Subject: Dancing robot for next year's toy range

We make battery toys and want a dancing light-up toy robot for children of three and up, in shops at about 50 yuan. Switched on, it should play a song, flash coloured lamps, swing its arms, sway, and shuffle forward over a smooth table. We plan 200,000 a year. The factory cost should stay near 20 yuan without cells.

The shelf box leaves 240 mm of height, 190 mm of width and 100 mm of depth for the robot with its arms hanging. With cells it may weigh 400 g. It runs on 4.5 V from AA cells (IEC LR6), draws about 1.8 W in normal play, and should dance for 4 hours on a set.

The song suits 100 to 130 steps a minute. We want at least 15 mm/s of forward progress. It should stay upright when tilted by 8 degrees in any direction.

Children will hold an arm or a leg while it runs, set the arms by hand and push at the feet. None of this should break the drive. The toy must pass EN 71 and IEC 62115, so the cells may be reached only with a tool, and the fastener must stay with the toy. It is used indoors and dry.

We have moulding, blow moulding, die casting, press, wire-forming, painting, printing and assembly lines. Suppliers nearby do turning, heading, springs, rubber, sintered parts, circuit boards, small motors and sewing.

The designer's answer:

**What the dance asks of the drive**

At 100 to 130 steps a minute, two steps to a turn, the main crank turns at 50 to 65 rpm. I aim at 58. The robot weighs about 3.4 N with cells.

The worst normal load is soles that skid instead of rolling. With friction of 0.8, each foot drags 1.4 N at an ankle 37 mm below the hip. The crank's ball drives the leg 18 mm above the hip at 3 mm throw, so both feet need 2 × 1.4 × 37/18 × 3 = 17 mN m. Two arms of about 26 g, with their weight some 45 mm out, add about 4 mN m. Sway and friction come on top.

**One motor or several, and how it gets forward**

| Choice | Taken | Alternative | Why it loses |
|---|---|---|---|
| Motion | one motor for legs, sway and arms | a motor each | three motors at even 0.2 A take 2.7 W against 1.8 W, and each needs gears and a driver at a 20 yuan cost |
| Progress | level soles on one-way rollers | real steps, weight over one foot | with the hips 22.3 mm off centre and the weight about 110 mm up, the body must lean about 11° each way to centre itself on one foot, whose tyres are only 13.6 mm wide |
| Reduction | four spur stages | worm and spur | at 45% worm efficiency the crank gets 0.6 × 137 × 0.45 × 0.88 = 33 mN m, against 49 |
| Cells | upright in the back | in the feet | three cells do not divide over two feet, and supply leads would cross hips and ankles |

The motor lies across the chest, 16.5 mm ahead of the seam. The cells lie behind, at the same height of 124 mm. The gearbox, 17.4 mm wide, stands beside the motor in the middle of the body.

**From 8,000 rpm to the beat**

A 130-size motor gives 0.6 mN m at 8,000 rpm. Stages of 8:28, 10:32, 10:34 and 10:36 teeth make 137:1, so the crank turns at 58 rpm, or 117 steps a minute. At 88% a stage it delivers 0.6 × 137 × 0.88⁴ = 49 mN m, over twice the load above. Teeth are module 0.5. Acetal and nylon gears alternate, so no gear runs on its own material.

**When a child holds a limb**

The output gear is loose on the crank shaft. A spring compressed by 2.7 mm presses its six sloping dogs into a hub with about 4.4 N. I estimate slip near 90 mN m, to be tested. The last gear's teeth then carry 90/9 = 10 N, about 20 MPa over their 2.8 mm width. At mid-stroke the clutch slips when a foot is held with 90/3 × 18/37 = 15 N.

Each arm also has a friction ring: an O-ring of 1.5 mm cord, squeezed by a fifth, between the arm's hub and its crank. The child sets the arm against it, and a lug stops the arm 45° either way from plumb.

**Stride and sway from one ball**

Two crank discs, half a turn apart, each carry a 7.4 mm ball in a channel of the leg lever. The ball swings the leg 9.7° each way. The channel leans, so the leg also moves from 1° inward to 7° outward as the ball sinks. For this the lever's pin sits in a yoke that swings on trunnions in the pelvis. It costs no extra drive.

A link as long as the lever, 7 mm behind it, keeps the sole level fore and aft. An eccentric on each disc swings the arm from about 4° to 36° forward through a flat link.

**Feet that go only one way**

Each sole has two rollers, 45.3 mm apart. Their axles float 0.7 mm. As the foot advances, the axle trails and the roller turns. As the foot pulls back, an 18-tooth ratchet meets a tooth in the boot and locks. The stroke is 2 × 37 × 3/18 = 12.3 mm, and about 3.4 mm goes in float, bite and tooth pitch. That leaves 8.9 mm a step, or 17 mm/s without slip.

The tyres taper 1.5° to suit the sway. The sole's sides are bevelled 9° and keep 1.5 mm off the floor at full splay.

**Materials and processes at 200,000 a year**

One cavity at 30 s a shot makes 200,000 pieces in 1,670 hours, so moulds pay and bosses, bearings and seats come free with each shell. Cost also favours pieces shared by both sides: forearms, upper-arm halves, yokes, links, toe panels and domes.

| Pieces | Material | Process | What it asks of the shape |
|---|---|---|---|
| Body, arm and boot shells, door, gearbox, trim | ABS | injection moulding | 1.6 mm general wall, 1° draft, halves that part on a flat seam |
| Visor, lenses, domes | PC | injection moulding | hollow backs |
| Pinion, second and output gears, crank discs, yokes, parallel links, shoulder cranks, rollers | acetal | injection moulding | slides for yoke holes and crank balls |
| First and third gears, clutch hub, leg levers, arm links | PA6 | injection moulding | pockets and a groove in the post |
| Tyres | TPE | injection moulding | gate off the tread |
| Crank shaft, gear, hip and upper link pins | C10C steel, nickelled | cold heading | collars and heads upset from wire |
| Cell contacts | DC01 steel, nickelled | stamping | 0.3 mm strip, folded tabs |
| Clutch and cell springs | spring steel | coiling | closed ends |
| Main and lamp boards | FR4 | etching, soldering | flat outlines |

**Bought parts**

I buy the motor, 27 mm speaker, 3 A slide switch, 3 mm LEDs, O-rings, silicone sleeves and ISO 2338 pins. Of 37 tapping screws, 32 are the same 2.3 × 8, which keeps the line to few drivers.

**Leads through moving shoulders**

Four thin leads to each hand run along the shoulder's own axis, through a 5.6 mm bore, so the swing twists them instead of bending them sharply. A silicone sleeve grips them. Leads from below rise in two ribbed ducts behind the gearbox, clear of the arm links. The main board faces the open front, where every plug goes in.

**Building it and opening it**

Legs and arms are closed first. The clutch and gears go into the gearbox, then the motor, cranks, legs and arms join it. Back shell and rear pelvis form a tub that takes these works, the rear helmet and the board. Chest, abdomen, front pelvis and face close it, with screws from the back. Service is the reverse. The owner opens only the battery door, whose screw is captive.

**Check against the brief**

| Target | Verdict |
|---|---|
| 240 × 190 × 100 mm | met: 210 high, 167 wide, 88 deep at full stride with the arms in their driven swing |
| 400 g | to be tested: estimated at 350 g with cells |
| 4.5 V, 1.8 W | voltage met with three cells; power to be tested, estimated at 0.4 A × 4.5 V = 1.8 W |
| 4 hours | to be tested: needs 0.4 × 4 = 1.6 Ah from alkaline cells |
| 100 to 130 steps a minute | missed as the cells run down: 117 at the motor's rated speed on 4.5 V, but under 100 below about 4.5 × 100/117 = 3.8 V, see below |
| 15 mm/s | missed likewise below about 3.9 V; on fresh cells to be tested: 17 mm/s without slip |
| 8° tilt | to be tested: estimated at about 10° backward, the weakest way |
| Arms set by hand | range met: stops at 45° each way, though an arm set beyond the room its driven swing leaves slips back; the ring's grip is to be tested |
| Limb held or foot pushed | missed toward the ends of the stride, see below |
| EN 71, IEC 62115 | to be tested; door needs a screwdriver and keeps its screw |
| Song, coloured lamps | not shown: speaker and leads are drawn, but the boards' parts and the recording have still to be added |
| 20 yuan | not costed: pieces, moulds and assembly must be priced before release; served by one motor, shared pieces and common screws |

At the ends of its stride the crank points along the push, so the clutch gives no relief. A 36 N push at the ankle puts 74 N on the ball. Over 13.2 mm to the bearing, on a flatted section of 2.0 mm³, that is 490 MPa, about where the shaft and its seat yield. The small 3 mm shaft can't take this. A push at the floor is harder on the parallel link, 7 mm behind the ankle: it takes 42/7 = 6 times the push, and its cranked shank yields from about 18 N. Before release, each leg lever, between ball and post, and each parallel link must be sprung to hold firm through dance and tilt, yet give both ways before shaft or link yields, and must stand a child's push at the feet in a test. The model doesn't have these springs yet: its leg levers and parallel links are still rigid. The springs take room and add to the cost. A sideways push at the sole puts 79/18 = 4.4 times its force along the crank shaft; the disc's press fit and the channel's lips have yet to be worked out for it.

Alkaline cells sink to 1.2 V each, 3.6 V in all, long before they are spent. To keep the beat, the motor must be wound for a lower voltage and the board must hold its speed, which the design doesn't do so far. Cells in the back also cost stability backward, in exchange for short leads and an easy door.

design.py (build123d, millimetres) builds the pieces and their assembly, and ends with product, the parts list, where each made piece names the folder of its shop programs. Its other words: bodies: what moves as one, the first standing still; joins: how the copies of a body hold; joints: a tree, each at 0 in the pose drawn; stops: copies that meet at the end of a range; loops: pins that close a linkage; couples: gears, screws, belts and cables; rolls: how it runs on the floor; cables: drawn only; order: each copy with the way it comes from, and how far; show: about six seconds of the product at work; along: threaded on before the wire is fixed; yearly: how many are made in a year; spec: the ratings, loads, sizes and flows of such a product; drives: what moves each axis; tools: tool points with their payload. Part 1 of 3:

FILE: design.py
"""Dancing light-up toy robot. One motor strides and splays the legs and swings the arms; a board plays a tune and flashes the lamps.

A shell half is built with its parting on z = 0, x across, y up and z along the pull of its mould.
Pieces of the drive are built with z along their shafts. The robot's own left is at +x.
"""
import math
from bisect import bisect
from functools import cache
from itertools import accumulate

from build123d import *


WALL = 1.6
DRAFT, RIB_DRAFT = 1.0, 0.6
GAP = 0.15  # round a piece that sits in another
PLAY, FINE_PLAY = 0.2, 0.12  # on the diameter of a moulded bearing, and of one on a steel pin
PRESS, LIGHT_PRESS = 0.05, 0.02  # under a knurl: in acetal or nylon, and in ABS
RIB = 1.2
LEAD_IN = 0.4

# Tapping screws 2.3 x 8 in bosses, each boss nested in the tube of the other half
SCREW_D, SCREW_LENGTH, SHORT_SCREW, HEAD_D = 2.3, 8, 6, 4.4
PILOT, CLEARANCE_HOLE = 1.8, 2.5
BOSS_D, TUBE_D, COUNTERBORE, NEST = 4.8, 7, 4.8, 1.2

# Skin. A row is (height, half width, front depth, back depth, fullness, crown); fullness 2 is an ellipse.
TORSO_ROWS = [
    (88.2, 29.6, 27.2, 24.4, 3.2, 0.05), (92.5, 30.6, 28.1, 25.6, 3.25, 0.06), (97, 31.7, 29.2, 27, 3.3, 0.07), (104, 34.2, 31.3, 28.8, 3.6, 0.12), (111, 37.2, 34.3, 30.3, 4.2, 0.18),
    (118, 39.7, 38, 31.4, 5.5, 0.26), (125, 41.3, 41.5, 32, 7, 0.31), (132, 41.8, 42.4, 32.1, 8, 0.32), (139, 40.3, 40.2, 31.6, 8, 0.31),
    (145, 38.1, 36.4, 30.2, 8, 0.29), (151, 36.3, 30.6, 27.2, 8, 0.25), (156, 35, 23.8, 22, 8, 0.2), (159, 34.2, 16.8, 15.8, 8, 0.15),
    (160.6, 33.6, 9.5, 9, 8, 0.1), (161.2, 33.2, 2.5, 2.5, 8, 0.05)]
WAIST_Z = 91.8
PELVIS_ROWS = [
    (57.4, 8, 17, 14, 2.6, 0), (58.6, 17.5, 21.5, 18.5, 2.6, 0), (61.4, 24, 26, 22.5, 2.6, 0), (66, 28.6, 29.3, 25.6, 2.6, 0), (73, 31.9, 31.9, 28, 2.7, 0),
    (80, 33.3, 33.2, 29.2, 2.8, 0), (86, 33.3, 32.8, 29.4, 3, 0), (WAIST_Z, 32.5, 31.2, 28.6, 3.2, 0)]
SKULL_ROWS = [
    (150, 7, 20.3, 8, 3, 0), (154, 12.6, 21.6, 11, 3, 0), (159, 17.2, 22.3, 15, 2.8, 0), (165, 20, 23.4, 18.5, 2.5, 0), (172, 22, 26, 21.3, 2.35, 0),
    (179, 23, 27.5, 23, 2.3, 0), (186, 23.2, 27.3, 23.4, 2.3, 0), (193, 22.2, 25.3, 22, 2.3, 0), (199, 19.4, 21.4, 18.8, 2.3, 0),
    (203.5, 15.2, 16, 14.4, 2.3, 0), (206.4, 9.3, 9.6, 8.8, 2.3, 0), (207.6, 3, 2.6, 2.6, 2.3, 0)]
COLLAR_ROWS = [(158, 18.6, 21, 16.5, 2.5, 0), (172.8, 25.7, 26, 24.4, 2.5, 0), (176, 20.5, 21, 19.6, 2.4, 0)]
HIP_PAD_ROWS = [(80.5, 32.8, 21, 19, 3.6, 0), (86.3, 37, 26.5, 23, 3.6, 0), (90.4, 37, 26.5, 23, 3.6, 0), (93.8, 33, 22, 19, 3.6, 0)]
# A boot's row is (height, toe, heel, half width, fullness, crown), from the middle of its post.
SOLE_Z = 2.5
FOOT_ROWS = [
    (8, -43, 25.6, 19.6, 3.2, 0), (15, -42.4, 25, 19.4, 3.2, 0), (21, -39.6, 23.6, 19, 3.2, 0), (26, -34.6, 21.8, 18.2, 3.2, 0), (30, -28.4, 19.8, 17.2, 3.2, 0),
    (34, -21.6, 17.4, 15.6, 3.1, 0), (37.5, -16.2, 15.2, 13.4, 3, 0), (40.6, -12, 13, 10.8, 3, 0)]
SOLE_ROWS = [(SOLE_Z, -47, 28.8, 21.4, 3.4, 0), (8.8, -47, 28.8, 21.4, 3.4, 0)]
SOLE_FLAT, SOLE_BEVEL = 13, 9  # the underside rises toward each side, so that a splayed boot stays on its tyres
WELT_ROWS = [(5.4, -46.4, 28.2, 20.8, 3.4, 0), (26, -44.6, 27.4, 20.4, 3.4, 0)]
CONE_ROWS = [(35, -13.4, 13.8, 11.8, 3.6, 0), (54, -8.3, 8.7, 7.8, 4, 0), (55.2, -7.4, 7.9, 7, 4, 0)]

# Helmet
HEAD_Y = -8  # its seam lies ahead of the torso's
HEAD_FLOOR = 161.5
VISOR, VISOR_BACK = 1.5, 11
VISOR_EDGE = [(0, 163.3), (5.5, 163.5), (9.9, 164.3), (11.6, 172.6), (17.7, 179), (17.3, 184), (14.6, 189), (8.5, 192.3), (0, 193.3)]
CREST, CREST_EDGE = 2.3, [(0, 186), (10.8, 186), (9.1, 198), (8.3, 213), (0, 213)]
BROW, BROW_LEAN = (193.3, 26.6), 23  # (height, depth) at the foot of the flat on the crest
TEMPLE, TEMPLE_EDGE = 0.5, [(0, 184), (14.4, 184), (15.6, 213), (0, 213)]
EAR, EAR_EDGE = 1.8, [(170, -3), (196.2, -3), (195.8, 2), (194.4, 6), (191.8, 9.6), (188, 13.2), (183.5, 16), (178, 16.8), (170, 16)]  # (height, depth)
EAR_ROOM = [(171.2, -3), (191.8, -3), (191.4, 3), (189.4, 8), (184, 12), (171.6, 12)]  # (height, depth)
JAW_CORNER = (21.3, 171, 17)
LEDGE_DROP = 1.1  # the room ends this much lower under the jaw guard's ledge, which keeps its wall full
CHIN, CHIN_EDGE = 1.1, [(0, 148), (7, 148), (16.6, 162.3), (10, 164.9), (0, 164.9)]
MOUTH, MOUTH_EDGE = 2.9, [(0, 152.6), (4.4, 153), (6.2, 155), (4.8, 158.4), (2.6, 160.7), (0, 161.1)]
CHIN_LINE = [(27, 147), (21, 152.4), (15, 157.3), (9, 159.9), (3, 161.1), (-3, HEAD_FLOOR)]  # (depth, height): clears the chest
NECK_HALF, NECK_DEPTH, NECK_FLANGE = 8, 15, (157.3, 158.9)
HEAD_SCREWS = [(0, 201.8, 5), (14.8, 168, 5), (-14.8, 168, 5)]  # (x, height, depth at which boss and tube meet)
VISOR_SCREW_Z, FACE_LAMP_Z = 196.4, 183

# Chest and shoulder pads
SHOULDER_Z = 138.5
PAD_PROFILE = [(27, 17.6), (51, 26.3), (75, 20.2)]  # (x, radius) on the barrel's arc
PAD_FACE_X, PAD_SLANT, PAD_SKIRT_X = 59.3, 30, 37.5
PAD_REAR_FROM, PAD_REAR_SLANT = 3, 25  # behind the seam, the face falls away
BALL_X, BALL_R, BALL_FLAT, BALL_GAP = 50, 15.6, 6, 1.3
PAD_LENS_AT, PAD_LENS_SLANT, PAD_LENS_SKIRT = (35.4, 152.2), 25, 5.4
PAD_LENS_EDGE = [(1.4, 0), (1.8, 17.4), (7, 18), (12.5, 17.2), (18, 14.8), (23, 10.6), (26.2, 5), (27.2, 0)]  # (along, across)
PAD_LAMP_AT, PAD_LAMP_RISE = 6.7, 0.9  # along and above the lens's plane: the lamp's legs stay clear of the arm's ball
LENS_Z, LENS_D, RING_D, LENS_BOSS_D, LENS_BOSS_DEPTH, LENS_BOSS_FOOT = 120.3, 14.2, 16.8, 21.6, 44.6, 31
BIB_EDGE = [(0, 118.6), (10, 119), (20, 121.2), (30, 125.2), (37, 129.4), (44, 135.4)]  # where chest and abdomen meet
STRAP, STRAP_EDGE = 1.1, [(20.3, 148.6), (38.5, 146), (38.5, 150.6), (20.3, 151.8)]
SCOOP, SCOOP_EDGE = 0.45, [(0, 141.6), (6, 142.4), (11.5, 146.4), (15.5, 152), (17.4, 157.4), (17.8, 163), (0, 163)]
BEAD, BEAD_SIZE, BEAD_FIRST, BEAD_PITCH, BEAD_SLANT, BEADS = 1.1, (3.2, 3.4), (4.6, 145), 3.8, 46, 5
RIVET_D, RIVET_TOP, RIVETS = 3.6, 160.9, [(23.4, 10.6), (29.8, 10.2)]  # they run out toward the seam
CHEST_SCREWS = [(x * side, z, meet) for x, z, meet in [(28.3, 153.3, 11), (62.3, 154, 5)] for side in (1, -1)]
BELLY_SCREWS = [(29.5 * side, 109.5, 10) for side in (1, -1)]
HUB_D, HUB_BORE, HUB_FLANGE_X, HUB_FLANGE_D = 11, 5.6, 36.6, 14.5
O_RING_BORE, O_RING_CORD, GROOVE_D, GROOVE_WIDTH = 8.5, 1.5, 8.7, 2  # squeezed by a fifth between hub and shoulder crank
BEARING_RIBS, BEARING_HALF, FORK_THICK, FORK_HALF, KEEPER_X, KEEPER_HALF = [38.4, 42.2], 7, 2.4, 11.5, 28, 2.5
ARM_STOP, LUG_R, LUG_LENGTH = 45, 14.2, 4.6  # degrees each way from plumb, at which a lug on the ball lands on the box of ribs
SLEEVE_BORE, SLEEVE_LENGTH = 2.5, 8  # round the hand's leads in the hub

# Abdomen
LOUVRE = 1.3
LOUVRE_EDGES = [
    [(24.5, 121.2), (33.5, 121.5), (36, 124), (46, 124.6), (46, 137), (24.5, 126)],
    [(11, 117.2), (30, 116.3), (32.5, 118.6), (46, 118.2), (46, 121), (20, 120), (11, 118.3)],
    [(9.5, 112.8), (26, 108.2), (29, 110.6), (46, 107.6), (46, 114.6), (10.6, 116.3)]]
PLATE = 0.7
BELLY_PLATE = [(0, 93), (4, 93), (5.8, 108), (0, 108)]
BELLY_PANEL, BELLY_PANEL_EDGE = 0.35, [(0, 92.4), (8.6, 92.4), (10.2, 111), (0, 111)]
LENS_COLLAR, LENS_COLLAR_D = 1.7, 27.4
WAIST_PLATES = [
    [(12, 106.2), (20, 106.2), (20.3, 108.6), (12, 111)], [(11, 95), (18.2, 95), (19.2, 100.8), (11.6, 100.8)],
    [(23.4, 100), (38, 99.4), (38, 102.6), (24.8, 106.6)], [(21.8, 94.2), (36, 94.8), (36, 98), (23.2, 99)]]
FLANK_EDGE = [(26, 107.8), (44, 102.4), (44, 126), (33, 126)]

# Pelvis
BRIEF, BRIEF_EDGE = 1.9, [(0, 54), (9.2, 54), (11.6, 61.5), (17, 69.5), (24.5, 77), (31, 80.8), (37, 82.6), (32, 91), (0, 91)]
PELVIS_SCREWS = [(x * side, z, meet) for x, z, meet in [(13.2, 64.6, 13), (31.7, 85.2, 0)] for side in (1, -1)]  # below and above the hips
WAIST_SCREWS = [(17.4 * side, 84.7, -21.1) for side in (1, -1)]  # through the pelvis into two lugs of the back shell
WAIST_LUG_WIDTH, WAIST_LUG_THICK, WAIST_LUG_TIP = 6, 3, 14.6
LEG_OPENING = (16.6, 30.4, 6, 9.8, 70)  # (inner x, outer x, ahead, behind, top); its ends stop the leg 3 degrees past its stride
WAIST_HOOK = (10, 2.6)  # half width, and how far it stands out under the pelvis's ledge
WAIST_RESTS = (16.5, 22)  # x and depth of the two ribs on which the abdomen stands
SPEAKER_D, SPEAKER_Z, SPEAKER_DEPTH, SPEAKER_THICK = 27, 76.2, 18.4, 4.6

# Arm, from the middle of its ball: x outward, and distances down the forearm
ARM_X, TUBE_R, ELBOW_R, ELBOW_DROP, TUBE_END = 14.5, 10.1, 11.5, 15, 31
SPIGOT_BORE = 14.8  # the tube's wall is thicker where it carries the forearm
CUFF_TOP, CUFF_END, CUFF_R = 20.5, 28, 11.8
FOREARM_BELLY, FOREARM_R, WRIST_R = 44, 15.7, 15.4
RIM_TOP, RIM_END, RIM_R = 53.6, 58.6, 18.7
LAMP_BOARD_AT, LAMP_BOARD_D, LAMP_BOARD_FLATS, LAMP_BOARD_THICK = 55.1, 32, 30, 1.0
DOME_AT, DOME_R, DOME_WALL, DOME_FLANGE_R, DOME_FLANGE = 60, 16.7, 1.5, 17.6, 1.1
DOME_RINGS = [(0, 1, 0), (20, 6, 0), (38.5, 12, 0.5), (56, 18, 0), (72.5, 18, 0.5), (88.5, 18, 0)]  # (angle from the tip, facets, stagger)
STUD_AT, STUD_D, DISC_AT, DISC_D, DISC_OUT = 24, 3.4, 45, 11, 18.4
SHIELD, SHIELD_EDGE = 0.5, [(-10.4, -54), (10.4, -54), (11.4, -42), (9, -38), (8.2, -30), (-8.2, -30), (-9, -38), (-11.4, -42)]
GAUNTLET_ROWS = [(-55, 4.6, 16.2), (-46.5, 5.6, 18.8), (-35, 3.4, 15.8), (-29.5, 2.4, 12.4)]  # (height, half width, depth)
GAUNTLET_NOTCH = [(-2.2, -35.6), (2.2, -35.6), (1.4, -30.6), (-1.4, -30.6)]
DISC_STEP, DISC_FACE_D = 0.4, 8
GAUNTLET_SLITS = [-44, -41.8, -39.6]
BALL_SCREWS = [(0.5, 8.2, 3)]
FOREARM_SCREWS = [(0, -25.4, 1.2), (0, -41, 5)]

# Legs
HIP_X, LEG_Y, HIP_Z, ANKLE_Z = 22.3, 1, 79, 42
POST_WIDTH, POST_DEPTH, POST_POCKET = 8.5, 5, 1
POST_HAUNCH, POST_HAUNCH_FROM = 1.6, 58  # toward the hip the post grows deeper at its back
SPLAY_MEAN, SPLAY_SWING = 3, 4
WELT_EDGE = [(-50, 3), (32, 3), (32, 24), (15, 24), (11, 15.5), (-27, 13.6), (-33, 17.2), (-50, 17.6)]
INSTEP, INSTEP_EDGE = 0.7, [(-31, 31), (-21, 30.4), (-5, 20.5), (8, 25), (26, 27), (26, 38.8), (-31, 38.8)]
INSTEP_FLAT, INSTEP_SLANT = (-27.1, 31), 32.5  # the facet between toe panel and cone
ANKLE_DISCS = [(-2.5, 17.6, 13, 22.8, 0), (5.6, 30.6, 15, 20.4, 14)]  # (y, z, diameter, how far out, lean)
ANKLE_RING, ANKLE_RING_DROP = 1.1, 1.2  # the step round each disc
ANKLE_PAD, ANKLE_PAD_D, ANKLE_TAB = 1.9, 20.5, [(-9.4, 32.6), (-3, 30.4), (-2, 33.4), (-8.6, 34.6)]
TOE_AT, TOE_SLANT, TOE_SKIRT = (-41.6, 18.2), 37, 4
TOE_EDGE = [(0, 0), (0.5, 6), (2.2, 11.2), (8, 14.2), (14, 15.2), (18.6, 15.1), (21.3, 12), (21.8, 6), (21.9, 0)]  # (along, across)
TOE_ROWS = [(-0.4, 12.5, 4.6), (1.4, 14, 6.6), (4.5, 15.4, 8.1), (9, 16.2, 8.5), (14, 16.5, 7.8), (18.5, 16.5, 6.4), (22.4, 16.2, 5.2)]  # (along, half width, height)
BOOT_SCREWS = [(-33.5, 10.6, 7), (13, 18.5, 7)]
ROLLER_AT, TYRE_D, TYRE_WIDTH, TYRE_TAPER, TYRE_SEAT_D, TYRE_STRETCH = [-24, 21.3], 10, 13.6, 1.5, 6.6, 0.3
ROLLER_WIDTH, RATCHET_D, RATCHET_WIDTH, RATCHET_TEETH, RATCHET_DEPTH = 17.6, 8.6, 3.2, 18, 0.6
FLOAT, TOOTH_BITE, AXLE_PLAY = 0.7, 0.55, 0.24
TYRE_ROOM = 0.6  # between the heel's wall and its tyre
PIN_D, AXLE_LENGTH, LINK_PIN_LENGTH = 2, 24, 14  # ISO 2338
PIN_ROOM, LINK_SEAT = 0.35, 3.5  # past each end of these pins, and from the boot's seam to each boss of the link's pin
HIP_PIN_D, GEAR_PIN_LENGTH, PIN_HEAD_RIM, PIN_HEAD_HEIGHT, PIN_END = 3, 14, 0.6, 0.7, 0.3
LINK_OFFSET, LINK_BACK, LINK_WIDTH, LINK_EYE = 7, 4.3, 3.6, 5

# Drive
MODULE, SHIFT, BACKLASH, PRESSURE_ANGLE = 0.5, 0.3, 0.08, 20
STAGES = [(8, 28), (10, 32), (10, 34), (10, 36)]  # (pinion, wheel), from the motor to the crank
STAGE_DIRECTIONS = [190, 145, 90, 90]  # from each wheel to its pinion
GEAR_LEVELS = [(-6.8, -4.8, -1.9), (-4.3, -2.3, 0.9), (-1.8, 0.4, 4.3)]  # wheel from, wheel to, pinion to
PINION_LEVELS, PINION_NOSE, OUTPUT_LEVELS = (-6.9, 0.9), 0.9, (1.4, 4.2)
CRANK_Z, SHAFT_D, SHAFT_HALF, SHAFT_FLAT, SHAFT_COLLAR_D, SHAFT_COLLAR = 97, 3, 12.2, 0.5, 4.5, (-7.05, -5.8)
CLUTCH_D, DOGS, DOG_ROOT, DOG_HEIGHT, DOG_WIDTH, DOG_FLANK, DOG_RELIEF = 12.6, 6, 3.6, 0.7, 2.2, 30, 0.4
ARMATURE_D = 12
SPRING_D, SPRING_WIRE, SPRING_COILS, SPRING_FREE = 4.5, 0.5, 6, 9.9
CASE_HALF, CASE_WALL = 8.7, 1.5
CASE_EDGE = [(-3, 78.4), (5, 78.4), (12.9, 90), (12.9, 136), (-24, 136), (-29.6, 129.5), (-29.6, 118), (-17.4, 105.6), (-11, 97), (-11, 90)]
CASE_SCREWS = [(-13.4, 111, 0), (8, 131.2, 0), (1, 83.2, 0)]
CASE_KEY = (111, 131)
MOTOR_D, MOTOR_FLATS, MOTOR_LENGTH, MOTOR_BOSS_D, MOTOR_SHAFT_D, MOTOR_SHAFT, MOTOR_SLEEVE = 20, 15, 25, 6, 2, 9.5, 13  # 130-size can
STRIDE_THROW, JOURNAL_D, CRANK_FACE, CRANK_BALL_X, CRANK_BALL_D, CRANK_NECK_D, CRANK_ROOT = 3, 5.4, 13.2, 21.2, 7.4, 5, 2.2
CHANNEL_WALL, LIP_REACH, CHANNEL_BEAD, LEVER_WEB = 1.3, 5.1, 0.15, 3.6
YOKE_HALF, YOKE_HEIGHT, YOKE_FRONT, YOKE_BACK, TRUNNION_D, TRUNNION = 6.3, 6.4, 7.5, 11.8, 3.6, 4.6
ARM_THROW, ECCENTRIC_D, ARM_CRANK, ARM_MEAN, PEG_D, ARM_LINK_THICK, ARM_CRANK_THICK, ARM_CRANK_HUB = 2.7, 11.6, 10, 20, 4.2, 1.8, 2.8, 6
PEG_SCREW_LENGTH, PEG_SCREW_FLANGE = 4, 5.2
END_FLOAT = 0.1  # at each side of the crank and of a leg lever
ARM_LINK_X = CASE_HALF + END_FLOAT
CRANK_FLANGE = ARM_LINK_X + ARM_LINK_THICK + GAP
FORK_X = CRANK_FLANGE + ARM_CRANK_HUB + 0.3

# Electrics
CELL_D, CELL_LENGTH, CELL_PITCH, CELL_Z = 14.3, 50.3, 14.7, 124  # IEC LR6
BAY_HALF, BAY_LENGTH, BAY_FLOOR, BAY_TOP, DOOR_THICK = 23.6, 56, 18, 34.5, 1.5
DOOR_SCREW, DOOR_CUP_D, DOOR_CUP, DOOR_LIPS = (28, 127), 7.8, 2, [109, 139]
DOOR_RESTS, DOOR_LEDGE = (9, 24), 1.2  # ribs on the bay's sides: each way from its middle, and how far they reach under the door
DOOR_THREAD, DOOR_PITCH, DOOR_HEAD_D, DOOR_NECK_D, DOOR_NECK = 2.5, 0.45, 5, 1.8, 5.2  # a captive screw, as IEC 62115 asks
NUT_FLATS, NUT_HEIGHT, NUT_TOP, NUT_BOSS_D = 5, 2, 27, 8.8  # ISO 4032 M2.5
NUT_LEAD_IN, NUT_LUG_WIDTH, NUT_LUG_REACH = 1.2, 2.4, 1.6  # two staked lugs fill the pocket's lead-in, up to this radius
NUT_LUG_RADII, NUT_LUG_HEIGHT = (3.3, 4.2), 1.5  # the lugs as they are moulded
RETAINER_D, RETAINER_BORE, RETAINER_THICK = 5, 2, 0.4
STRIP, CONTACT_HALF, CONTACT_HEIGHT, CONTACT_CORNER, CONTACT_SLOT, PIP_D, PIP_HEIGHT = 0.3, 5.6, 12.4, 1, 0.45, 2.2, 0.8
TAB_WIDTH, TAB_FOLD, TAG_FOLD, TAG_HOLE = 3.4, 1.6, 4, 1.2
CELL_SPRING_D, CELL_SPRING_WIRE, CELL_SPRING_COILS, CELL_SPRING_FREE = 4.8, 0.45, 4, 8.2  # 3.5 N on a cell of 49.2, 5 N on one of 50.5
SWITCH_AT, SWITCH_DEPTH, SWITCH_HOLES, SWITCH_HOLE_D, SWITCH_TRAVEL = (-29.8, 127.5), 19.5, 19, 2.2, 3
SWITCH_BODY, SWITCH_FLANGE, SWITCH_PINS, SWITCH_PIN = (6.6, 12.7, 6.4), 23, 4.7, 3
SMALL_SCREW_D, SMALL_PILOT = 2, 1.55
BOARD_SIZE, BOARD_THICK, BOARD_Z, BOARD_DEPTH, BOARD_NOTCH = (48, 20), 1.2, 146.6, 9.6, (10, 3.6)
BOARD_HOLES = [(20.5 * side, 3) for side in (1, -1)]
SOCKETS = {  # on the main board: (middle, ways, pitch); JST XH at 2.5 mm, JST PH at 2, Molex PicoBlade at 1.25. Only lamps of one kind share a plug.
    "supply": ((18.8, -5.4), 2, 2.5), "motor": ((-19.2, -6.2), 2, 2), "speaker": ((3.8, 6.4), 3, 1.25), "face": ((-3.4, 6.4), 2, 1.25),
    "left hand": ((10, -7.4), 4, 1.25), "right hand": ((-10, -7.4), 4, 1.25), "left shoulder": ((14, 6.4), 2, 1.25), "right shoulder": ((-14, 6.4), 2, 1.25)}
DUCT_X, DUCT_ENDS, GUARD_DEPTH = 7.2, (96.5, 145), 3  # the ribs that keep the leads from the arm links
LAMP_PADS_X, LAMP_PADS_PITCH = 11.5, 3.6
POWER_WIRE, LAMP_WIRE = 1.1, 0.7  # 26 and 30 AWG
LED_D, LED_FLANGE = 3, 3.8


# ---------------------------------------------------------------- Geometry that many pieces use


def sin(degrees):
    return math.sin(math.radians(degrees))


def cos(degrees):
    return math.cos(math.radians(degrees))


def tan(degrees):
    return math.tan(math.radians(degrees))


def polar(start, length, degrees):
    return start[0] + length * cos(degrees), start[1] + length * sin(degrees)


def heading(start, end):
    return math.degrees(math.atan2(end[1] - start[1], end[0] - start[0]))


def arch(height, left, right, depth, fullness, crown, past, spans, slope):
    """Half a section: a superellipse with a crowned front and drafted sides, begun a little past the parting."""
    fine = [(math.copysign(abs(cos(k / 2)) ** (2 / fullness), cos(k / 2)), sin(k / 2) ** (2 / fullness) if k % 360 else 0) for k in range(361)]
    run = [0, *accumulate(math.dist(a, b) for a, b in zip(fine, fine[1:]))]
    points = []
    for k in range(spans + 1):
        i = min(bisect(run, run[-1] * k / spans), 360)
        u, v = (a + (b - a) * (run[-1] * k / spans - run[i - 1]) / (run[i] - run[i - 1]) for a, b in zip(fine[i - 1], fine[i]))
        z = (depth + past) * v * (1 - crown * u * u) - past
        points.append(Vector((left + right) / 2 + u * ((right - left) / 2 - z * tan(DRAFT)), height + slope * z, z))
    ways = [Vector(-tan(DRAFT), slope * way, way) * (points[1].Z + past) for way in (1, -1)]
    return Wire([Edge.make_spline(points, ways, parameters=list(range(spans + 1)), scale=False), Edge.make_line(points[-1], points[0])])


def hull(rows, grow=0.0, shut=(False, False), ruled=False):
    """A half body lofted through rows (height, left, right, depth, fullness, crown), with its surface moved out by grow. Its ends are drafted."""
    sections, spans = [], 16 if max(row[4] for row in rows) > 3.5 else 10
    for k, (height, *sizes, fullness, crown) in enumerate(rows):
        below, above = rows[max(k - 1, 0)], rows[min(k + 1, len(rows) - 1)]
        leans = [math.atan2(way * (below[i] - above[i]), above[0] - below[0]) for i, way in ((1, -1), (2, 1), (3, 1))]
        lift, slope = grow * math.sin(max(leans, key=abs)), 0
        if k in (0, len(rows) - 1):
            lift = (grow if shut[k > 0] else -grow / 2) * (1 if k else -1)
            slope = tan(RIB_DRAFT) * (-1 if k else 1)
        moved = [size + way * (grow - lift * math.sin(lean)) / math.cos(lean) for size, way, lean in zip(sizes, (-1, 1, 1), leans)]
        sections.append(arch(height + lift, *moved, fullness, crown, 1 - grow / 5, spans, slope))
    return Solid.make_loft(sections, ruled)


def half(rows, back=False):
    """The rows of the front or the back half of a body that is alike left and right. A back is flatter than a front."""
    return [(height, -width, width, rear if back else front, fullness, crown / 2 if back else crown) for height, width, front, rear, fullness, crown in rows]


def both_sides(points):
    """A whole outline from its right half, which begins and ends on x = 0."""
    return [*points, *((-x, y) for x, y in points[-2:0:-1])]


def both_faces(points):
    """A whole outline from its upper half, which begins and ends on y = 0."""
    return [*((x, -y) for x, y in points), *points[-2:0:-1]]


def box_edge(x0, x1, y0, y1):
    return [(x0, y0), (x1, y0), (x1, y1), (x0, y1)]


def outline(points, z=0.0, grow=0.0, bend=0):
    """A closed wire through counterclockwise points, moved out by grow; it runs smoothly through corners of less than bend degrees."""
    spots, corners = [], []
    for k, point in enumerate(points):
        come, go = (Vector(point) - Vector(points[k - 1])).normalized(), (Vector(points[(k + 1) % len(points)]) - Vector(point)).normalized()
        spots.append(Vector(*point, z) + (come + go).cross(Vector(0, 0, 1)) * (grow / (1 + come.dot(go))))
        if come.get_angle(go) >= max(bend, 0.01):
            corners.append(k)
    if not corners:
        return Wire([Edge.make_spline(spots, periodic=True)])
    runs = [(spots * 2)[a:b + 1] for a, b in zip(corners, [*corners[1:], corners[0] + len(spots)])]
    return Wire([Edge.make_spline(run) if bend and len(run) > 2 else Edge.make_line(run[0], run[-1]) for run in runs])


def prism(points, z0, z1, at=None, draft=DRAFT, grow=0.0, bend=0):
    """The outline drawn from z0 up to z1. It has its size at the level "at", and narrows upward by draft."""
    at = z0 if at is None else at
    return Solid.make_loft([outline(points, z, grow + (at - z) * tan(draft), bend) for z in (z0, z1)], True)


def block(x0, x1, y0, y1, z0, z1):
    return Solid.make_box(x1 - x0, y1 - y0, z1 - z0, Plane((x0, y0, z0)))


def rib(x0, x1, y0, y1, tip, root=50):
    """A rib that hangs from a shell's wall down to its tip."""
    return prism(box_edge(min(x0, x1), max(x0, x1), y0, y1), tip, root, draft=-RIB_DRAFT)


def post(x, y, d, z0, z1, draft=0.0):
    """A round post or hole with diameter d at z0, which narrows toward z1 by draft."""
    plane, length = Plane((x, y, z0), z_dir=(0, 0, 1 if z1 > z0 else -1)), abs(z1 - z0)
    return Solid.make_cone(d / 2, d / 2 - length * tan(draft), length, plane) if draft else Solid.make_cylinder(d / 2, length, plane)


def rod(start, end, d):
    way = Vector(end) - Vector(start)
    return Solid.make_cylinder(d / 2, way.length, Plane(start, z_dir=way))


def turned(profile):
    """A body of revolution about z, from its profile of (radius, z)."""
    return Solid.revolve(Face(Wire.make_polygon([(r, 0, z) for r, z in profile])), 360, Axis.Z)


def mouth(x, y, d, z, way, lead=LEAD_IN):
    """The lead-in of a hole of diameter d, which opens at z and runs up (way 1) or down (way -1)."""
    return post(x, y, d + 2 * lead + 0.2, z - way * 0.1, z + way * (lead + 0.2), 45)


def within(body, *tools):
    """The tools as far as they lie in the body: plates that follow a grown skin, or bosses that end in a wall."""
    return [solid for tool in tools for solid in (body & tool).solids()]


def mirrored(shape):
    return shape.mirror(Plane.YZ)


def pair(*shapes):
    return [copy for shape in shapes for copy in (shape, mirrored(shape))]


def behind(level=0.0):
    """All on the core's side of a flat parting."""
    return block(-150, 150, -150, 280, -80, level)


def boss(x, y, d, bore, tip, lead=0.3, floor=50):
    """A boss that hangs from a shell's wall, cored right down to it or to floor. Its tip is chamfered inside and outside."""
    outer, inner = d / 2, bore / 2
    core = [(inner - (50 - tip) * tan(RIB_DRAFT), 50)] if floor == 50 else [(0, 50), (0, floor), (inner - (floor - tip) * tan(RIB_DRAFT), floor)]
    return Pos(x, y) * turned([(inner, tip + lead), (inner + lead, tip), (outer - 0.3, tip), (outer, tip + 0.3), (outer + (50 - tip) * tan(RIB_DRAFT), 50), *core])


def bosses(screws):
    return [boss(x, y, BOSS_D, PILOT, meet - NEST) for x, y, meet in screws]


def tubes(screws):
    return [post(x, y, TUBE_D, -meet, 50, -RIB_DRAFT) for x, y, meet in screws]


def screw_seat(meet):
    """The level of the screw's head in the half that has the tube."""
    return NEST + WALL - meet


def screw_holes(screws):
    """Counterbore, clearance hole and the nest for the boss."""
    return [post(x, y, COUNTERBORE, screw_seat(meet), 50, -RIB_DRAFT).fuse(post(x, y, CLEARANCE_HOLE, -meet, 10 - meet), post(x, y, BOSS_D + PLAY, -meet, NEST - meet, DRAFT),
                                                                          mouth(x, y, BOSS_D + PLAY, -meet, 1, 0.3))
            for x, y, meet in screws]


# ---------------------------------------------------------------- Skin: each outer body, its mid-wall at grow = MID and its room at grow = -WALL

MID = -WALL / 2


@cache
def skull(grow=0.0, back=False):
    return hull(half(SKULL_ROWS, back), grow, (False, True))


@cache
def collar(grow=0.0, back=False):
    """The flared jaw guard; its front ends in a flat on each cheek."""
    body = hull(half(COLLAR_ROWS, back), grow, (True, True), ruled=True)
    if grow == -WALL:
        body &= Pos(0, -LEDGE_DROP) * body
    cheek = Plane(JAW_CORNER, z_dir=(0.3, -0.15, 1)).offset(grow) * block(-40, 40, -40, 40, 0, 30)
    return body if back else body.cut(*pair(cheek))


@cache
def helmet_plates(grow=0.0, back=False):
    """Crest, ears, chin and mouth, which stand on the skull. The room follows them."""
    brow = Plane((0, *BROW), z_dir=(0, sin(BROW_LEAN), cos(BROW_LEAN))).offset(grow) * block(-30, 30, -30, 30, 0, 10)
    crest = skull(CREST + grow, back) & prism(both_sides(CREST_EDGE), -3, 35, 15, DRAFT, grow)
    ear = Plane.YZ * (prism(EAR_ROOM, 12, 30, draft=0, grow=grow + WALL) if grow else prism(EAR_EDGE, 12, 30, draft=0, bend=35))
    plates = [*(crest if back else crest.cut(brow)).solids(), *within(skull(EAR + grow, back), *pair(ear))]
    if not back:
        chin = prism(both_sides(CHIN_EDGE), -3, 35, 20, DRAFT, grow)
        plates += within(skull(CHIN + grow), chin.cut(prism(box_edge(-20, 20, VISOR_EDGE[0][1] + grow, 170), -4, 36, 22, -DRAFT)) if grow else chin)
        plates += within(skull(MOUTH + grow), prism(both_sides(MOUTH_EDGE), 19 + grow, 28, 24.5, 14, grow, bend=60))
    return plates


def under_helmet(back, rise=0.0):
    if back:
        return prism(box_edge(-40, 40, 140, HEAD_FLOOR + rise), -4, 40, 0, -RIB_DRAFT)
    return Plane((40, 0, 0), x_dir=(0, 0, 1), z_dir=(-1, 0, 0)) * prism([(-3, 140), (27, 140), *CHIN_LINE], 0, 80, draft=0, bend=30)


def neck(grow=0.0):
    """A channel that hangs from the helmet's floor, open to the front."""
    return prism(box_edge(-NECK_HALF - grow, NECK_HALF + grow, NECK_FLANGE[0] + grow, HEAD_FLOOR + 1 - grow), -2, NECK_DEPTH + grow, 0)


def visor_window(grow=0.0, start=VISOR_BACK):
    return prism(both_sides(VISOR_EDGE), start, 34, 22, DRAFT, grow, bend=30)


@cache
def torso(grow=0.0, back=False):
    return hull(half(TORSO_ROWS, back), grow, (False, True))


@cache
def barrel(grow=0.0):
    """The shoulder pad's surface, turned about the shoulder's axis."""
    (x0, r0), (x1, r1), (x2, r2) = PAD_PROFILE
    with BuildPart() as part:
        with BuildSketch(Plane((0, SHOULDER_Z, 0), x_dir=(1, 0, 0), z_dir=(0, 1, 0))):
            with BuildLine():
                arc = ThreePointArc((x0 + grow / 2, r0 + grow * 1.4), (x1, r1 + grow), (x2, r2 + grow * 1.15))
                Polyline(arc @ 1, (x2, 0), (x0 + grow / 2, 0), arc @ 0)
            make_face()
        revolve(axis=Axis((0, SHOULDER_Z, 0), (1, 0, 0)))
    return part.part.solid()


@cache
def pad(grow=0.0, back=False):
    """The barrel, cut off by its slanted face: a shallow cone with a bevelled border, and a flat at the rear."""
    face = Plane((PAD_FACE_X, SHOULDER_Z, 0), x_dir=(0, 0, -1), z_dir=(cos(PAD_SLANT), -sin(PAD_SLANT), 0)).offset(grow)
    with BuildPart() as part:
        with BuildSketch(Plane(face.origin, x_dir=face.x_dir, z_dir=-face.y_dir)):
            Polygon((0, 1.6), (0, -60), (45, -60), (45, -9), (21, -0.1), align=None)
        revolve(axis=Axis(face.origin, face.z_dir))
        add(barrel(grow), mode=Mode.INTERSECT)
        if back:
            rear = Plane((PAD_FACE_X, SHOULDER_Z, PAD_REAR_FROM), z_dir=face.z_dir * cos(PAD_REAR_SLANT) + Vector(0, 0, sin(PAD_REAR_SLANT)))
            split(bisect_by=rear.offset(grow + 0.5), keep=Keep.BOTTOM)
        split(bisect_by=Plane.XY.offset(grow / 5 - 0.5))
    return part.part.solid()


PAD_LENS = Plane((*PAD_LENS_AT, 0), x_dir=(cos(PAD_LENS_SLANT), sin(PAD_LENS_SLANT), 0), z_dir=(-sin(PAD_LENS_SLANT), cos(PAD_LENS_SLANT), 0))
TOE_PLANE = Plane((*TOE_AT, 0), x_dir=(cos(TOE_SLANT), sin(TOE_SLANT), 0), z_dir=(-sin(TOE_SLANT), cos(TOE_SLANT), 0))


def pad_window(grow=0.0, start=-PAD_LENS_SKIRT):
    return prism(both_faces(PAD_LENS_EDGE), start, 12, 0, DRAFT, grow, bend=60)


def ball_opening():
    """Where the arm's ball looks through the pad's face."""
    return Pos(BALL_X, SHOULDER_Z) * Rot(0, 90, 0) * Solid.make_sphere(BALL_R + BALL_GAP)


def neck_opening(back):
    return prism(box_edge(-NECK_HALF - GAP, NECK_HALF + GAP, NECK_FLANGE[0], 165), -2, (NECK_DEPTH + HEAD_Y if back else -HEAD_Y) + GAP, 0, RIB_DRAFT)


@cache
def lens_boss(grow=0.0):
    with BuildPart() as part:
        add(post(0, LENS_Z, LENS_BOSS_D + 2 + 2 * grow, LENS_BOSS_FOOT + grow, LENS_BOSS_DEPTH + grow, 4))
        if not grow:
            fillet(part.edges().sort_by(Axis.Z)[-1], 1.2)
    return part.part.solid()


def pad_skirt():
    """The pad's inner corner, which the abdomen takes up."""
    return prism(box_edge(-PAD_SKIRT_X, PAD_SKIRT_X, 100, SHOULDER_Z - 5), -3, 50, 0, RIB_DRAFT)


def bib(grow=0.0):
    """All that lies above the edge between chest and abdomen."""
    return prism(both_sides([*BIB_EDGE, (44, 170), (0, 170)]), -4, 50, 30, RIB_DRAFT, grow, bend=30)


def waist_hook(back):
    """A lip at the torso's lower edge that reaches under the pelvis's ledge."""
    width, reach = WAIST_HOOK
    bottom, depth = TORSO_ROWS[0][0], TORSO_ROWS[0][3 if back else 2]
    return prism(box_edge(-width, width, bottom + 0.4, WAIST_Z - WALL - 3 * GAP), depth - 1.1, depth + reach, draft=0)


@cache
def pelvis(grow=0.0, back=False):
    return hull(half(PELVIS_ROWS, back), grow, (True, True))


@cache
def hip_pads(grow=0.0, back=False):
    return hull(half(HIP_PAD_ROWS, back), grow, (True, True), ruled=True)


@cache
def brief(grow=0.0, back=False):
    return within(pelvis(BRIEF + grow, back), prism(both_sides(BRIEF_EDGE), -3, 40, 25, DRAFT, grow, bend=25))


def waist_opening(back):
    return (torso(2 * GAP, back) & block(-50, 50, WAIST_Z - 2.8, WAIST_Z + 4, -3, 50)).solid()


def leg_openings(back):
    inner, outer, ahead, rear, top = LEG_OPENING
    return pair(prism(box_edge(inner, outer, 50, top), -3, rear if back else ahead, 0))


@cache
def foot(grow=0.0):
    return hull(FOOT_ROWS, grow)


@cache
def boot_bodies(grow=0.0):
    """Sole, welt, foot and cone."""
    sole = hull(SOLE_ROWS, grow, (True, True), True) & prism(box_edge(-60, 40, SOLE_Z + 0.02, SOLE_ROWS[1][0] - 0.02), -3, 25, 0, RIB_DRAFT * (1 if grow >= MID else 1.2), grow)
    welt = hull(WELT_ROWS, grow, ruled=True) & prism(WELT_EDGE, -3, 25, 20, DRAFT, grow)
    bevel = Plane((0, SOLE_Z, SOLE_FLAT), x_dir=(1, 0, 0), z_dir=(0, -cos(SOLE_BEVEL), sin(SOLE_BEVEL))).offset(grow) * block(-70, 50, -20, 20, 0, 10)
    return sole.cut(bevel).solid(), welt.solid(), foot(grow), hull(CONE_ROWS, grow, (False, True), True)


def toe_window(grow=0.0, start=-TOE_SKIRT):
    return prism(both_faces(TOE_EDGE), start, 8, 0, DRAFT, grow, bend=42)


def boot_openings():
    """The slot for the post, and one for each roller."""
    swing = (CONE_ROWS[-1][0] - ANKLE_Z) * STRIDE_THROW / (CRANK_Z - HIP_Z) + 0.5
    slots = [block(-POST_DEPTH / 2 - swing, LINK_BACK + swing, 52, 58, -2, POST_WIDTH / 2 + 0.3)]
    return slots + [block(y - TYRE_D / 2 - FLOAT - 0.4, y + TYRE_D / 2 + 0.4, 0, SOLE_Z + WALL + 0.2, -2, ROLLER_WIDTH / 2 + PLAY) for y in ROLLER_AT]


@cache
def elbow(grow=0.0):
    """Ball and elbow tube."""
    with BuildPart() as part:
        Sphere(BALL_R + grow, rotation=(0, 90, 0))
        with BuildSketch(Plane((ARM_X, -ELBOW_DROP, 0), x_dir=(0, 0, -1), z_dir=(0, 1, 0))) as section:
            Circle(TUBE_R + grow)
        revolve(section.sketch, Axis((ARM_X - ELBOW_R, -ELBOW_DROP, 0), (0, 0, 1)), 88)
        extrude(section.sketch, ELBOW_DROP - TUBE_END + grow)
        add(prism(box_edge(-30, -BALL_FLAT - grow, -30, 30), -20, 20, 0, -RIB_DRAFT), mode=Mode.SUBTRACT)
    return part.part.solid()


@cache
def forearm(grow=0.0):
    """Cuff, bell and rim, turned about the forearm's axis. Its room runs out at both ends."""
    with BuildPart() as part:
        with BuildSketch(Plane.ZY):
            with BuildLine():
                bell = ThreePointArc((-CUFF_R - grow, -CUFF_END + grow / 3), (-FOREARM_R - grow, -FOREARM_BELLY), (-WRIST_R - grow, -RIM_TOP))
                rim = [(-RIM_R + 0.4, -RIM_TOP - 1), (-RIM_R, -RIM_TOP - 1.5), (-RIM_R, -RIM_END)] if not grow else [(-WRIST_R - grow, -RIM_END + grow)]
                Polyline(bell @ 1, *rim, (0, -RIM_END + grow), (0, -CUFF_TOP - grow), (-CUFF_R - grow, -CUFF_TOP - grow), bell @ 0)
            make_face()
        revolve(axis=Axis.Y)
    return part.part.solid()


def gauntlet(grow=0.0):
    """The faceted plate on the forearm's front."""
    sections = [Wire.make_polygon([(x, max(height, -LAMP_BOARD_AT - grow), z) for x, z in ((width + 2.4 + grow, 8), (width + grow, depth + grow), (-width - grow, depth + grow), (-width - 2.4 - grow, 8))])
                for height, width, depth in GAUNTLET_ROWS[:3 if grow else 4]]
    return Solid.make_loft(sections, True)


def wrist_grooves():
    """Seats for the lamp board with its flats and for the dome's flange, and the lip that keeps both in."""
    board_end = LAMP_BOARD_AT + LAMP_BOARD_THICK
    steps = [(LAMP_BOARD_D + PLAY, LAMP_BOARD_AT, board_end), (2 * DOME_FLANGE_R + PLAY, board_end, board_end + DOME_FLANGE + 0.05), (2 * DOME_FLANGE_R - 1, board_end + 0.5, RIM_END + 2)]
    steps.append((2 * RIM_R + 4, RIM_END, RIM_END + 3))
    flats = [(LAMP_BOARD_FLATS + PLAY) / 2, 22, 22, 22]
    return [(rod((0, -50, 0), (0, -65, 0), d) & prism(box_edge(-flat, flat, -end, -top), -1, 22, RIM_R + 1, RIB_DRAFT)).solid() for (d, top, end), flat in zip(steps, flats)]


# ---------------------------------------------------------------- Helmet


@cache
def helmet_inside(back):
    """All within the middle of the helmet's wall, and behind its parting."""
    return behind().fuse(skull(MID, back), collar(MID, back)).fuse(*helmet_plates(MID, back))


def helmet_shell(back):
    with BuildPart() as part:
        add([skull(0, back), collar(0, back)])
        add(within(skull(TEMPLE, back), prism(both_sides(TEMPLE_EDGE), -3, 35, 15)))
        add(helmet_plates(0, back))
        add(under_helmet(back), mode=Mode.SUBTRACT)
        room = skull(-WALL, back).fuse(collar(-WALL, back))
        add(room.cut(under_helmet(back, WALL)) if back else room, mode=Mode.SUBTRACT)
        add(helmet_plates(-WALL, back), mode=Mode.SUBTRACT)
        split(bisect_by=Plane.XY)
    return part.part


VISOR_SCREWS = [(0, VISOR_SCREW_Z, VISOR_BACK + RIB + NEST)]


def make_helmet_front():
    with BuildPart() as part:
        add(helmet_shell(False))
        add(within(helmet_inside(False), *bosses(HEAD_SCREWS + VISOR_SCREWS), rib(-1.5, 1.5, VISOR_SCREW_Z + 1.4, HEAD_SCREWS[0][1] - 1.4, VISOR_BACK + RIB + 0.2)))
        add(visor_window(start=VISOR_BACK - 1), mode=Mode.SUBTRACT)
    return part.part


def make_helmet_rear():
    with BuildPart() as part:
        add(helmet_shell(True))
        flange = prism(box_edge(-NECK_HALF - 2.5, NECK_HALF + 2.5, *NECK_FLANGE), 0, NECK_DEPTH + 1, draft=RIB_DRAFT)
        add([neck().split(Plane.XY), flange])
        add(neck(-WALL), mode=Mode.SUBTRACT)
        add(within(helmet_inside(True), *tubes(HEAD_SCREWS), post(0, FACE_LAMP_Z, LED_FLANGE + 2.2, 1, 50, -RIB_DRAFT)))
        add(screw_holes(HEAD_SCREWS), mode=Mode.SUBTRACT)
        # The face lamp's seat, slit for its wires
        add([post(0, FACE_LAMP_Z, LED_FLANGE + 0.1, 1, 2.2), post(0, FACE_LAMP_Z, LED_D + 0.3, 1, 21, RIB_DRAFT),
             prism(box_edge(-1.1, 1.1, FACE_LAMP_Z - 5, FACE_LAMP_Z), 0, 9)], mode=Mode.SUBTRACT)
    return part.part


def make_visor():
    with BuildPart() as part:
        add(skull(VISOR) & visor_window(-GAP))
        add(prism(box_edge(-2.6, 2.6, VISOR_EDGE[-1][1] - 1, VISOR_SCREW_Z + 2.5), VISOR_BACK, VISOR_BACK + RIB))
        add(skull(VISOR - WALL) & visor_window(-GAP - 1.4, VISOR_BACK - 1), mode=Mode.SUBTRACT)
        add(post(0, VISOR_SCREW_Z, CLEARANCE_HOLE, VISOR_BACK, VISOR_BACK + RIB), mode=Mode.SUBTRACT)
    return part.part


# ---------------------------------------------------------------- Torso


@cache
def torso_inside(back):
    return behind().fuse(torso(MID, back), *pair(pad(MID, back)))


def hub_seat():
    return rod((0, SHOULDER_Z, 0), (BALL_X, SHOULDER_Z, 0), HUB_D + PLAY)


def hub_fork():
    """Under the bay, beside the shoulder crank: it takes the arm link's push and a sideways pull on the hand, which would cock the hub in its box."""
    half, tip = (HUB_D + PLAY) / 2, -3.5
    throat = [(0, half), (tip + 1, half + 0.04), (tip - 0.2, half + 1.2)]
    opening = Plane.YZ * prism([*((SHOULDER_Z + across, z) for z, across in throat[::-1]), *((SHOULDER_Z - across, z) for z, across in throat)], 0, BALL_X, draft=0)
    return rib(FORK_X, FORK_X + FORK_THICK, SHOULDER_Z - FORK_HALF, SHOULDER_Z + FORK_HALF, tip, BAY_FLOOR - 1).cut(hub_seat(), opening)


def hub_keeper():
    """A cross of ribs in the chest, which keeps the hub down in its fork."""
    return [rib(KEEPER_X - x, KEEPER_X + x, SHOULDER_Z - y, SHOULDER_Z + y, (HUB_D + PLAY) / 2) for x, y in ((KEEPER_HALF, RIB / 2), (RIB / 2, KEEPER_HALF))]


def shoulder_seats(back):
    """In each pad: a gusseted box of ribs in which the arm's hub turns, and two ribs under the lens."""
    inner, outer = BEARING_RIBS[0], BEARING_RIBS[1] + RIB + 0.2
    box = rib(inner, outer, SHOULDER_Z - BEARING_HALF, SHOULDER_Z + BEARING_HALF, 0)
    coring = prism(box_edge(inner + RIB + 0.2, BEARING_RIBS[1], SHOULDER_Z + RIB - BEARING_HALF, SHOULDER_Z - RIB + BEARING_HALF), -1, 51, 0, RIB_DRAFT)
    gussets = [rib(inner - 9, inner + 0.5, SHOULDER_Z + BEARING_HALF - WALL - 0.3, SHOULDER_Z + BEARING_HALF - 0.3, 11),
               *within(pad(MID, back), rib(inner + 0.1, inner + WALL, SHOULDER_Z - 22, SHOULDER_Z - BEARING_HALF + 0.5, 13.5))]
    bearings = [box.cut(coring, hub_seat()), *gussets]
    rests = [Pos(PAD_LENS_AT) * Rot(0, 0, PAD_LENS_SLANT) * rib(along, along + RIB + 0.2, -PAD_LENS_SKIRT - 2.4, -PAD_LENS_SKIRT - 0.2, across) for along, across in ((4, 15), (19, 11))]
    return pair(*within(torso_inside(back), *bearings, *rests))


def shoulder_openings():
    return pair(PAD_LENS * pad_window(), ball_opening())

def make_chest():
    with BuildPart() as part:
        add(torso() & bib())
        add(prism(both_sides(SCOOP_EDGE), 12, 45, 30, bend=35).cut(torso(-SCOOP)), mode=Mode.SUBTRACT)
        add(within(torso(STRAP), *pair(prism(STRAP_EDGE, 12, 40, 26, 3))))
        bead = prism(box_edge(-BEAD_SIZE[0] / 2, BEAD_SIZE[0] / 2, -BEAD_SIZE[1] / 2, BEAD_SIZE[1] / 2), 12, 40, 28, 2)
        add(within(torso(BEAD + 0.1), *pair(*(Pos(*polar(BEAD_FIRST, k * BEAD_PITCH, BEAD_SLANT)) * Rot(0, 0, BEAD_SLANT) * bead for k in range(BEADS)))))
        with BuildSketch(Plane.XZ.offset(-RIVET_TOP)):
            with Locations(*((side * x, depth - 3) for x, depth in RIVETS for side in (1, -1))):
                SlotCenterToCenter(6, RIVET_D, rotation=90)
        extrude(amount=1.4)
        add([*pair(pad().cut(pad_skirt())), lens_boss()])
        add(torso(-WALL) & bib(0.3), mode=Mode.SUBTRACT)
        add([*pair(pad(-WALL)), lens_boss(-WALL)], mode=Mode.SUBTRACT)
        split(bisect_by=Plane.XY)
        add([*shoulder_openings(), neck_opening(False), post(0, LENS_Z, RING_D + 0.1, 40, 50)], mode=Mode.SUBTRACT)
        add(shoulder_seats(False))
        # Two ribs hold the gearbox down in its seat
        holders = [rib(x, x + RIB, 133, 135.5, 0) for x in (-5, 5 - RIB)]
        add(within(torso_inside(False), *bosses(CHEST_SCREWS), *pair(*hub_keeper()), *(holder.cut(gearbox_room()) for holder in holders)))
    return part.part


def gearbox_room():
    """What the gearbox takes up, as the front shells see it."""
    return Plane((-12, 0, 0), x_dir=(0, 0, -1), z_dir=(1, 0, 0)) * prism(CASE_EDGE, 0, 24, draft=0, grow=0.1)


def make_abdomen():
    with BuildPart() as part:
        add(torso())
        add(within(torso(BELLY_PANEL), prism(both_sides(BELLY_PANEL_EDGE), 20, 40, 30)))
        add(within(torso(PLATE), prism(both_sides(BELLY_PLATE), 20, 40, 30), *pair(*(prism(edge, -3, 40, 25, RIB_DRAFT) for edge in [*WAIST_PLATES, FLANK_EDGE]))))
        add(within(torso(LOUVRE), *pair(*(prism(edge, -3, 45, 30, RIB_DRAFT) for edge in LOUVRE_EDGES))))
        add(within(torso(LENS_COLLAR), post(0, LENS_Z, LENS_COLLAR_D, 25, 45, DRAFT)))
        add(waist_hook(False))
        add([torso(-WALL), bib(GAP)], mode=Mode.SUBTRACT)
        add([*pair(barrel(GAP)), post(0, LENS_Z, LENS_BOSS_D + 2 + 2 * GAP, 25, 50)], mode=Mode.SUBTRACT)
        split(bisect_by=Plane.XY)
        motor_stop = rib(MOTOR_END - GAP - RIB, MOTOR_END - GAP, MOTOR_AT[1] - 3.5, MOTOR_AT[1] + 1, 23.5)
        holders = [rib(x, x + RIB, 92, 97, 0).cut(gearbox_room()) for x in (-5, 5 - RIB)]
        add(within(torso_inside(False), *bosses(BELLY_SCREWS), motor_stop, *holders))
    return part.part


BAY_ENDS = (CELL_Z - BAY_LENGTH / 2, CELL_Z + BAY_LENGTH / 2)
BAY_EDGE = box_edge(-BAY_HALF, BAY_HALF, *BAY_ENDS)
DOOR_LEVEL = BAY_TOP - DOOR_THICK
DOOR_FOOT = DOOR_LEVEL - DOOR_CUP
# (middle, end of the bay, cells that it spans): the two single contacts carry the leads
CONTACTS = [(-CELL_PITCH, 1, 1), (CELL_PITCH / 2, 1, 2), (-CELL_PITCH / 2, 0, 2), (CELL_PITCH, 0, 1)]
CELLS = [(-CELL_PITCH, 0), (0, 1), (CELL_PITCH, 0)]  # (middle, end of the bay at which its minus pole lies on a spring)


def contact_places(cells):
    return [(k - (cells - 1) / 2) * CELL_PITCH for k in range(cells)]


def lip_windows():
    """The core's steel comes up through the bay's floor to form the door's lips."""
    return [prism(box_edge(-BAY_HALF - 0.3, -BAY_HALF + 2.2, z - 3.3, z + 3.3), BAY_FLOOR - 3, DOOR_LEVEL + 0.2, DOOR_LEVEL, RIB_DRAFT) for z in DOOR_LIPS]


def contact_guides():
    """Hooked ribs on the bay's end walls, behind which the contacts' edges slide in."""
    guides = []
    for x, end, cells in CONTACTS:
        edge = CONTACT_HALF + (cells - 1) * CELL_PITCH / 2
        points = [(edge + 0.05, -0.5), (edge + 1.3, -0.5), (edge + 1.3, CONTACT_SLOT + RIB), (edge - 1, CONTACT_SLOT + RIB), (edge - 1, CONTACT_SLOT), (edge + 0.05, CONTACT_SLOT)]
        hook = prism(points, BAY_FLOOR - 0.5, BAY_FLOOR + 8, draft=RIB_DRAFT)
        guides += [Pos(x, BAY_ENDS[end]) * Rot(0, 0, 180 * end) * side for side in pair(hook)]
    return guides


def cell_cradles():
    axis = BAY_FLOOR + CELL_D / 2 + 0.1
    cells = [rod((k * CELL_PITCH, BAY_ENDS[0], axis), (k * CELL_PITCH, BAY_ENDS[1], axis), CELL_D + 0.2) for k in (-1, 0, 1)]
    return [prism(box_edge(-BAY_HALF - 0.5, BAY_HALF + 0.5, z - 0.6, z + 0.6), BAY_FLOOR - 0.5, BAY_FLOOR + 4.4, draft=RIB_DRAFT).cut(*cells) for z in (CELL_Z - 9, CELL_Z + 9)]


def door_rests():
    """The door lies on them, with or without cells under it."""
    top = DOOR_LEVEL - PLAY
    levels = [CELL_Z + way * at for at in DOOR_RESTS for way in (1, -1)]
    return pair(*(prism(box_edge(BAY_HALF - DOOR_LEDGE, BAY_HALF + 0.6, z - RIB / 2, z + RIB / 2), BAY_FLOOR - 0.4, top, top, RIB_DRAFT) for z in levels))


def nut_pocket():
    """Open to the inside, with a lead-in; the door's screw draws the nut against its floor."""
    corners = [polar(DOOR_SCREW, (NUT_FLATS - PRESS) / 2 / cos(30), 30 + 60 * k) for k in range(6)]
    bottom = NUT_TOP - NUT_HEIGHT
    return prism(corners, bottom, NUT_TOP, draft=0).fuse(prism(corners, bottom - 1.5, bottom, bottom, 15))


def nut_lugs(staked):
    """They stand on the pocket's rim until the nut is in. A hot tip then lays them over its back, where they take the screwdriver's push."""
    side, back = NUT_LUG_WIDTH / 2, NUT_TOP - NUT_HEIGHT
    rim = back - NUT_LEAD_IN
    if staked:
        lug = block(-side, side, NUT_LUG_REACH, NUT_LUG_RADII[1], rim, back)
    else:
        lug = prism(box_edge(-side, side, *NUT_LUG_RADII), rim - NUT_LUG_HEIGHT, rim + 0.2, rim, -RIB_DRAFT)
    return [Pos(*DOOR_SCREW) * Rot(0, 0, turn) * lug for turn in (0, 180)]


def waist_lugs():
    """Each hangs from the lower edge, with a gusset up to the bay. Its boss nests in a tube of the pelvis."""
    x, y, meet = WAIST_SCREWS[0]
    face, edge = -meet, TORSO_ROWS[0][0] + 0.3
    plate = block(x - WAIST_LUG_WIDTH / 2, x + WAIST_LUG_WIDTH / 2, y, edge + 1, face - WAIST_LUG_THICK, face)
    eye = Pos(x, y) * turned([(0, WAIST_LUG_TIP), (BOSS_D / 2, WAIST_LUG_TIP), (BOSS_D / 2 + 0.05, face - WAIST_LUG_THICK), (WAIST_LUG_WIDTH / 2, face - WAIST_LUG_THICK),
                              (WAIST_LUG_WIDTH / 2, face), (BOSS_D / 2, face), (BOSS_D / 2, face + NEST - 0.3), (BOSS_D / 2 - 0.3, face + NEST), (0, face + NEST)])
    root = within(torso(MID, True), block(x - WAIST_LUG_WIDTH / 2, x + WAIST_LUG_WIDTH / 2, edge, edge + 2, face - WAIST_LUG_THICK, 30), rib(x - RIB / 2, x + RIB / 2, edge, BAY_ENDS[0] - 1, BAY_FLOOR))
    return pair(plate.fuse(eye, *root).cut(post(x, y, PILOT, WAIST_LUG_TIP, face + NEST), mouth(x, y, PILOT, face + NEST, -1, 0.3)))


def wire_ducts():
    """The leads run up between these ribs and the gearbox's seat, under the gearbox; above it the ribs stand higher, beside the arm links' eyes."""
    top = CASE_EDGE[3][1] + 0.4
    return pair(rib(DUCT_X, DUCT_X + RIB - 0.1, DUCT_ENDS[0], top + 1, CASE_EDGE[3][0] + 0.3, BAY_FLOOR - 1).fuse(rib(DUCT_X - 0.1, DUCT_X + RIB, top, DUCT_ENDS[1], GUARD_DEPTH, BAY_FLOOR - 1)))
